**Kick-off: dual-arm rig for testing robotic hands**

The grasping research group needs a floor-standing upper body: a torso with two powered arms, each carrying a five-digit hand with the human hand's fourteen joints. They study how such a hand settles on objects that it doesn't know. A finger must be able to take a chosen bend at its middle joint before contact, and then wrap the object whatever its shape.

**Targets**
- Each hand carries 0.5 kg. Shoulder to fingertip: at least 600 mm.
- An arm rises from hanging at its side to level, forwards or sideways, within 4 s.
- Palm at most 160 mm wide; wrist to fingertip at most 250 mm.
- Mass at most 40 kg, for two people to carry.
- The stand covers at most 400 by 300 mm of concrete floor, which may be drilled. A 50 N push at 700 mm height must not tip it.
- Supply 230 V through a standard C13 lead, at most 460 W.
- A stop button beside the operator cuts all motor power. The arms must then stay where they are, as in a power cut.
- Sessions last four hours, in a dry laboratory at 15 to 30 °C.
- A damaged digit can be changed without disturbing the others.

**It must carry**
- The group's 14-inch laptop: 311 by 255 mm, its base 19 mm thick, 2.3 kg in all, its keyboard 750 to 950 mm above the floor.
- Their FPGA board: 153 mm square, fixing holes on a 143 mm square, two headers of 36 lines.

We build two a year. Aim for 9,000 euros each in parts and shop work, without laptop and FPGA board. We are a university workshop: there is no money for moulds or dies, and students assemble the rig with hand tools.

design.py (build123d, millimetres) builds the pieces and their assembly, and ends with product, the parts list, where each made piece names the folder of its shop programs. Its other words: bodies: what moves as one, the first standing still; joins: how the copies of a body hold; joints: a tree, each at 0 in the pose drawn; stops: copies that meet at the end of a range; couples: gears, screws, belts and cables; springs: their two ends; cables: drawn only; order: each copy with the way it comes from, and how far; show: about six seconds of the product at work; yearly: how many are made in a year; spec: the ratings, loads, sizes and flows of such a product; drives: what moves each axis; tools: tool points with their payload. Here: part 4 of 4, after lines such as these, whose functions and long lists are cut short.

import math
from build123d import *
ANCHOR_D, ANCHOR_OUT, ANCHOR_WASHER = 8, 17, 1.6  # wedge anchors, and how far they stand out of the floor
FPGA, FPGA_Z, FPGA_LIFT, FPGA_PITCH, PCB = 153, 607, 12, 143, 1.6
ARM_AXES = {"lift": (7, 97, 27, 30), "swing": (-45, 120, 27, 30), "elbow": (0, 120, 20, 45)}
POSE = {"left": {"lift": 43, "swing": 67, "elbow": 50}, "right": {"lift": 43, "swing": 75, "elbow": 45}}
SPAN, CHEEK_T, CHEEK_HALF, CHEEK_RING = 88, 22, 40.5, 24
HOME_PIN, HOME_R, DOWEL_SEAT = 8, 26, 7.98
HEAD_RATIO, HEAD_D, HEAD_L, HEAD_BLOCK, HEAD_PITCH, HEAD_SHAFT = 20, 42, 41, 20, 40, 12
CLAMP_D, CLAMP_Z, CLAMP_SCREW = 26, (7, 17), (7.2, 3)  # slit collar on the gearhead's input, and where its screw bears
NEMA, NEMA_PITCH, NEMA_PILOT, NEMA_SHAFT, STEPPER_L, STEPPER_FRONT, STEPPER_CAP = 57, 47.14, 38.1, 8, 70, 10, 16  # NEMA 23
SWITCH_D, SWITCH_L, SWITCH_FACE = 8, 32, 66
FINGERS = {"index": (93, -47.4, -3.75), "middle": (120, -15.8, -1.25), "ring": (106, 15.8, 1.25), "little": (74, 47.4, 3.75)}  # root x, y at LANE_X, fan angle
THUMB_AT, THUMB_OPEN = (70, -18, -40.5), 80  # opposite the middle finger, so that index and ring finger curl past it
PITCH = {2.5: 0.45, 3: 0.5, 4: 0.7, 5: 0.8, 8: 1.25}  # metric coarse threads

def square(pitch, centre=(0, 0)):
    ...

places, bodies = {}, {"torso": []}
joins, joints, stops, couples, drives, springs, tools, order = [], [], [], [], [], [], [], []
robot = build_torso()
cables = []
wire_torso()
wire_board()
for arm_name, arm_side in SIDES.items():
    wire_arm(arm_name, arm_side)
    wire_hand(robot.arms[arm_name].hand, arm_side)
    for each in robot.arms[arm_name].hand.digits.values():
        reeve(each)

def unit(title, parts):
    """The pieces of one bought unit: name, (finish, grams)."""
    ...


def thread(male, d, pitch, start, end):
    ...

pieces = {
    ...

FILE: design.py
    **unit("serrated lock washer DIN 6798 M4", {"Earth lock washer": ("zinc steel", 0.2)}),
    **unit("ring terminal M4, 1.5 mm2", {"Earth lug": ("brass", 0.8)}),
    **unit("ribbed end plug for tube 16 x 2", {"Tube plug": ("black plastic", 0.5)}),
    **unit("ribbed end plug for tube 14 x 2", {"Bar plug": ("black plastic", 0.4)}),
    **unit("hexagon spacer M3 x 12, brass", {"Board spacer": ("brass", 1.8)}),
    **unit("hexagon pillar M2.5 x 14 with stud, brass", {"Board pillar": ("brass", 1.7)}),
    **{name: {"bought": size} for name, size in {
        "Bearing outer ring": "BEARING 6805", "Bearing inner ring": "BEARING 6805", "Switch nut": "ISO4035 M8x1",
        "Earth nut": "ISO4032 M4", "Washer M5": "ISO7089 M5", "Nut M8": "ISO4032 M8", "Washer M8": "ISO7089 M8", "Gland": "GLAND M12", "Gland nut": "ISO4035 M12x1.5",
        "Tray nut": "CLINCH M4", "Earth stud": "ISO4762 M4x8", "Wrist insert": "INSERT M4x6", "Board insert": "INSERT M2.5x4", "Panel screw": "ISO7380 M4x6", "Cover screw": "ISO7380 M3x6",
        "Set screw": "ISO4026 M4x5", "Short set screw": "ISO4026 M4x4", "Lid screw": "TAPPING 2.9x16", "Back screw": "TAPPING 2.2x9.5", "Cassette screw": "TAPPING 2.2x9.5", "Tendon screw": "TAPPING 2.2x6.5"}.items()},
    **{name: {"bought": "ISO4762 " + name.split()[1]} for name in places if name.startswith("Screw M")},
}
pieces["Grommet"]["material"] = pieces["Tray grommet"]["material"] = pieces["Bottom grommet"]["material"] = "rubber EPDM"
pieces["Panel screw"]["finish"] = pieces["Cover screw"]["finish"] = "stainless steel"
pieces["Circlip"]["material"] = pieces["Wave washer"]["material"] = "spring steel"
pieces["Rivet nut"]["threads"] = [thread(False, 4, PITCH[4], (0, 0, 0), (0, 0, -10))]
pieces["Outer cheek"]["threads"] = [thread(False, SWITCH_D, 1, (-HOME_R, 0, CHEEK_T / 2), (-HOME_R, 0, -CHEEK_T / 2))]
pieces["Gearhead input"]["threads"] = [thread(False, 3, PITCH[3], (-0.5, CLAMP_SCREW[0], sum(CLAMP_Z) / 2), (-9, CLAMP_SCREW[0], sum(CLAMP_Z) / 2))]
pieces["Gearhead case"]["threads"] = [thread(False, 4, PITCH[4], (x, y, z), (x, y, z + way * 10)) for pitch, z, way in ((HEAD_PITCH, 0, 1), (NEMA_PITCH, HEAD_BLOCK, -1)) for x, y in square(pitch)]
pieces["Home switch"]["threads"] = [thread(True, SWITCH_D, 1, (0, 0, 0), (0, 0, SWITCH_L))]
pieces["Floor bolt"]["threads"] = [thread(True, ANCHOR_D, PITCH[ANCHOR_D], (0, 0, ANCHOR_OUT), (0, 0, 0))]
pieces["Clinch nut"]["threads"] = [thread(False, 4, PITCH[4], (0, 0, 2), (0, 0, -0.76))]
pieces["Board spacer"]["threads"] = [thread(False, 3, PITCH[3], (0, 0, 0), (0, 0, FPGA_LIFT))]
pieces["Board pillar"]["threads"] = [thread(True, 2.5, PITCH[2.5], (0, 0, 0), (0, 0, -6))]


def grasp(root, middle, end, thumb, thumb_end):
    move = {f"{name} {finger} {joint}": angle for name in POSE for finger in FINGERS for joint, angle in (("root", root), ("middle", middle), ("end", end))}
    return move | {f"{name} thumb {joint}": angle for name in POSE for joint, angle in (("root", thumb), ("end", thumb_end))}


def arms(lift, swing, elbow):
    return {f"{name} {axis}": angle - POSE[name][axis] for name in POSE for axis, angle in (("lift", lift), ("swing", swing), ("elbow", elbow))}


product = {
    "name": "Dual-arm grasping rig with two self-adapting tendon hands",
    "yearly": 2,
    "pieces": pieces,
    "bodies": bodies,
    "joins": joins,
    "joints": joints,
    "stops": stops,
    "couples": couples,
    "drives": drives,
    "tools": tools,
    "springs": springs,
    "cables": cables,
    "order": order,
    "show": [
        {"move": arms(75, 50, 15) | grasp(0, 0, 0, -THUMB_OPEN, 0), "seconds": 1.5},
        {"move": arms(25, 60, 40) | grasp(0, 45, 0, -THUMB_OPEN, 0), "seconds": 1.5},
        {"move": grasp(40, 55, 35, -62, 22), "seconds": 1},
        {"move": arms(35, 85, 85), "seconds": 1.5},
        {"move": {f"{name} {axis}": 0 for name in POSE for axis in ARM_AXES} | grasp(0, 0, 0, 0, 0), "seconds": 1.5},
    ],
    "spec": {"grams": 31000, "volts": 230, "watts": 460},
}
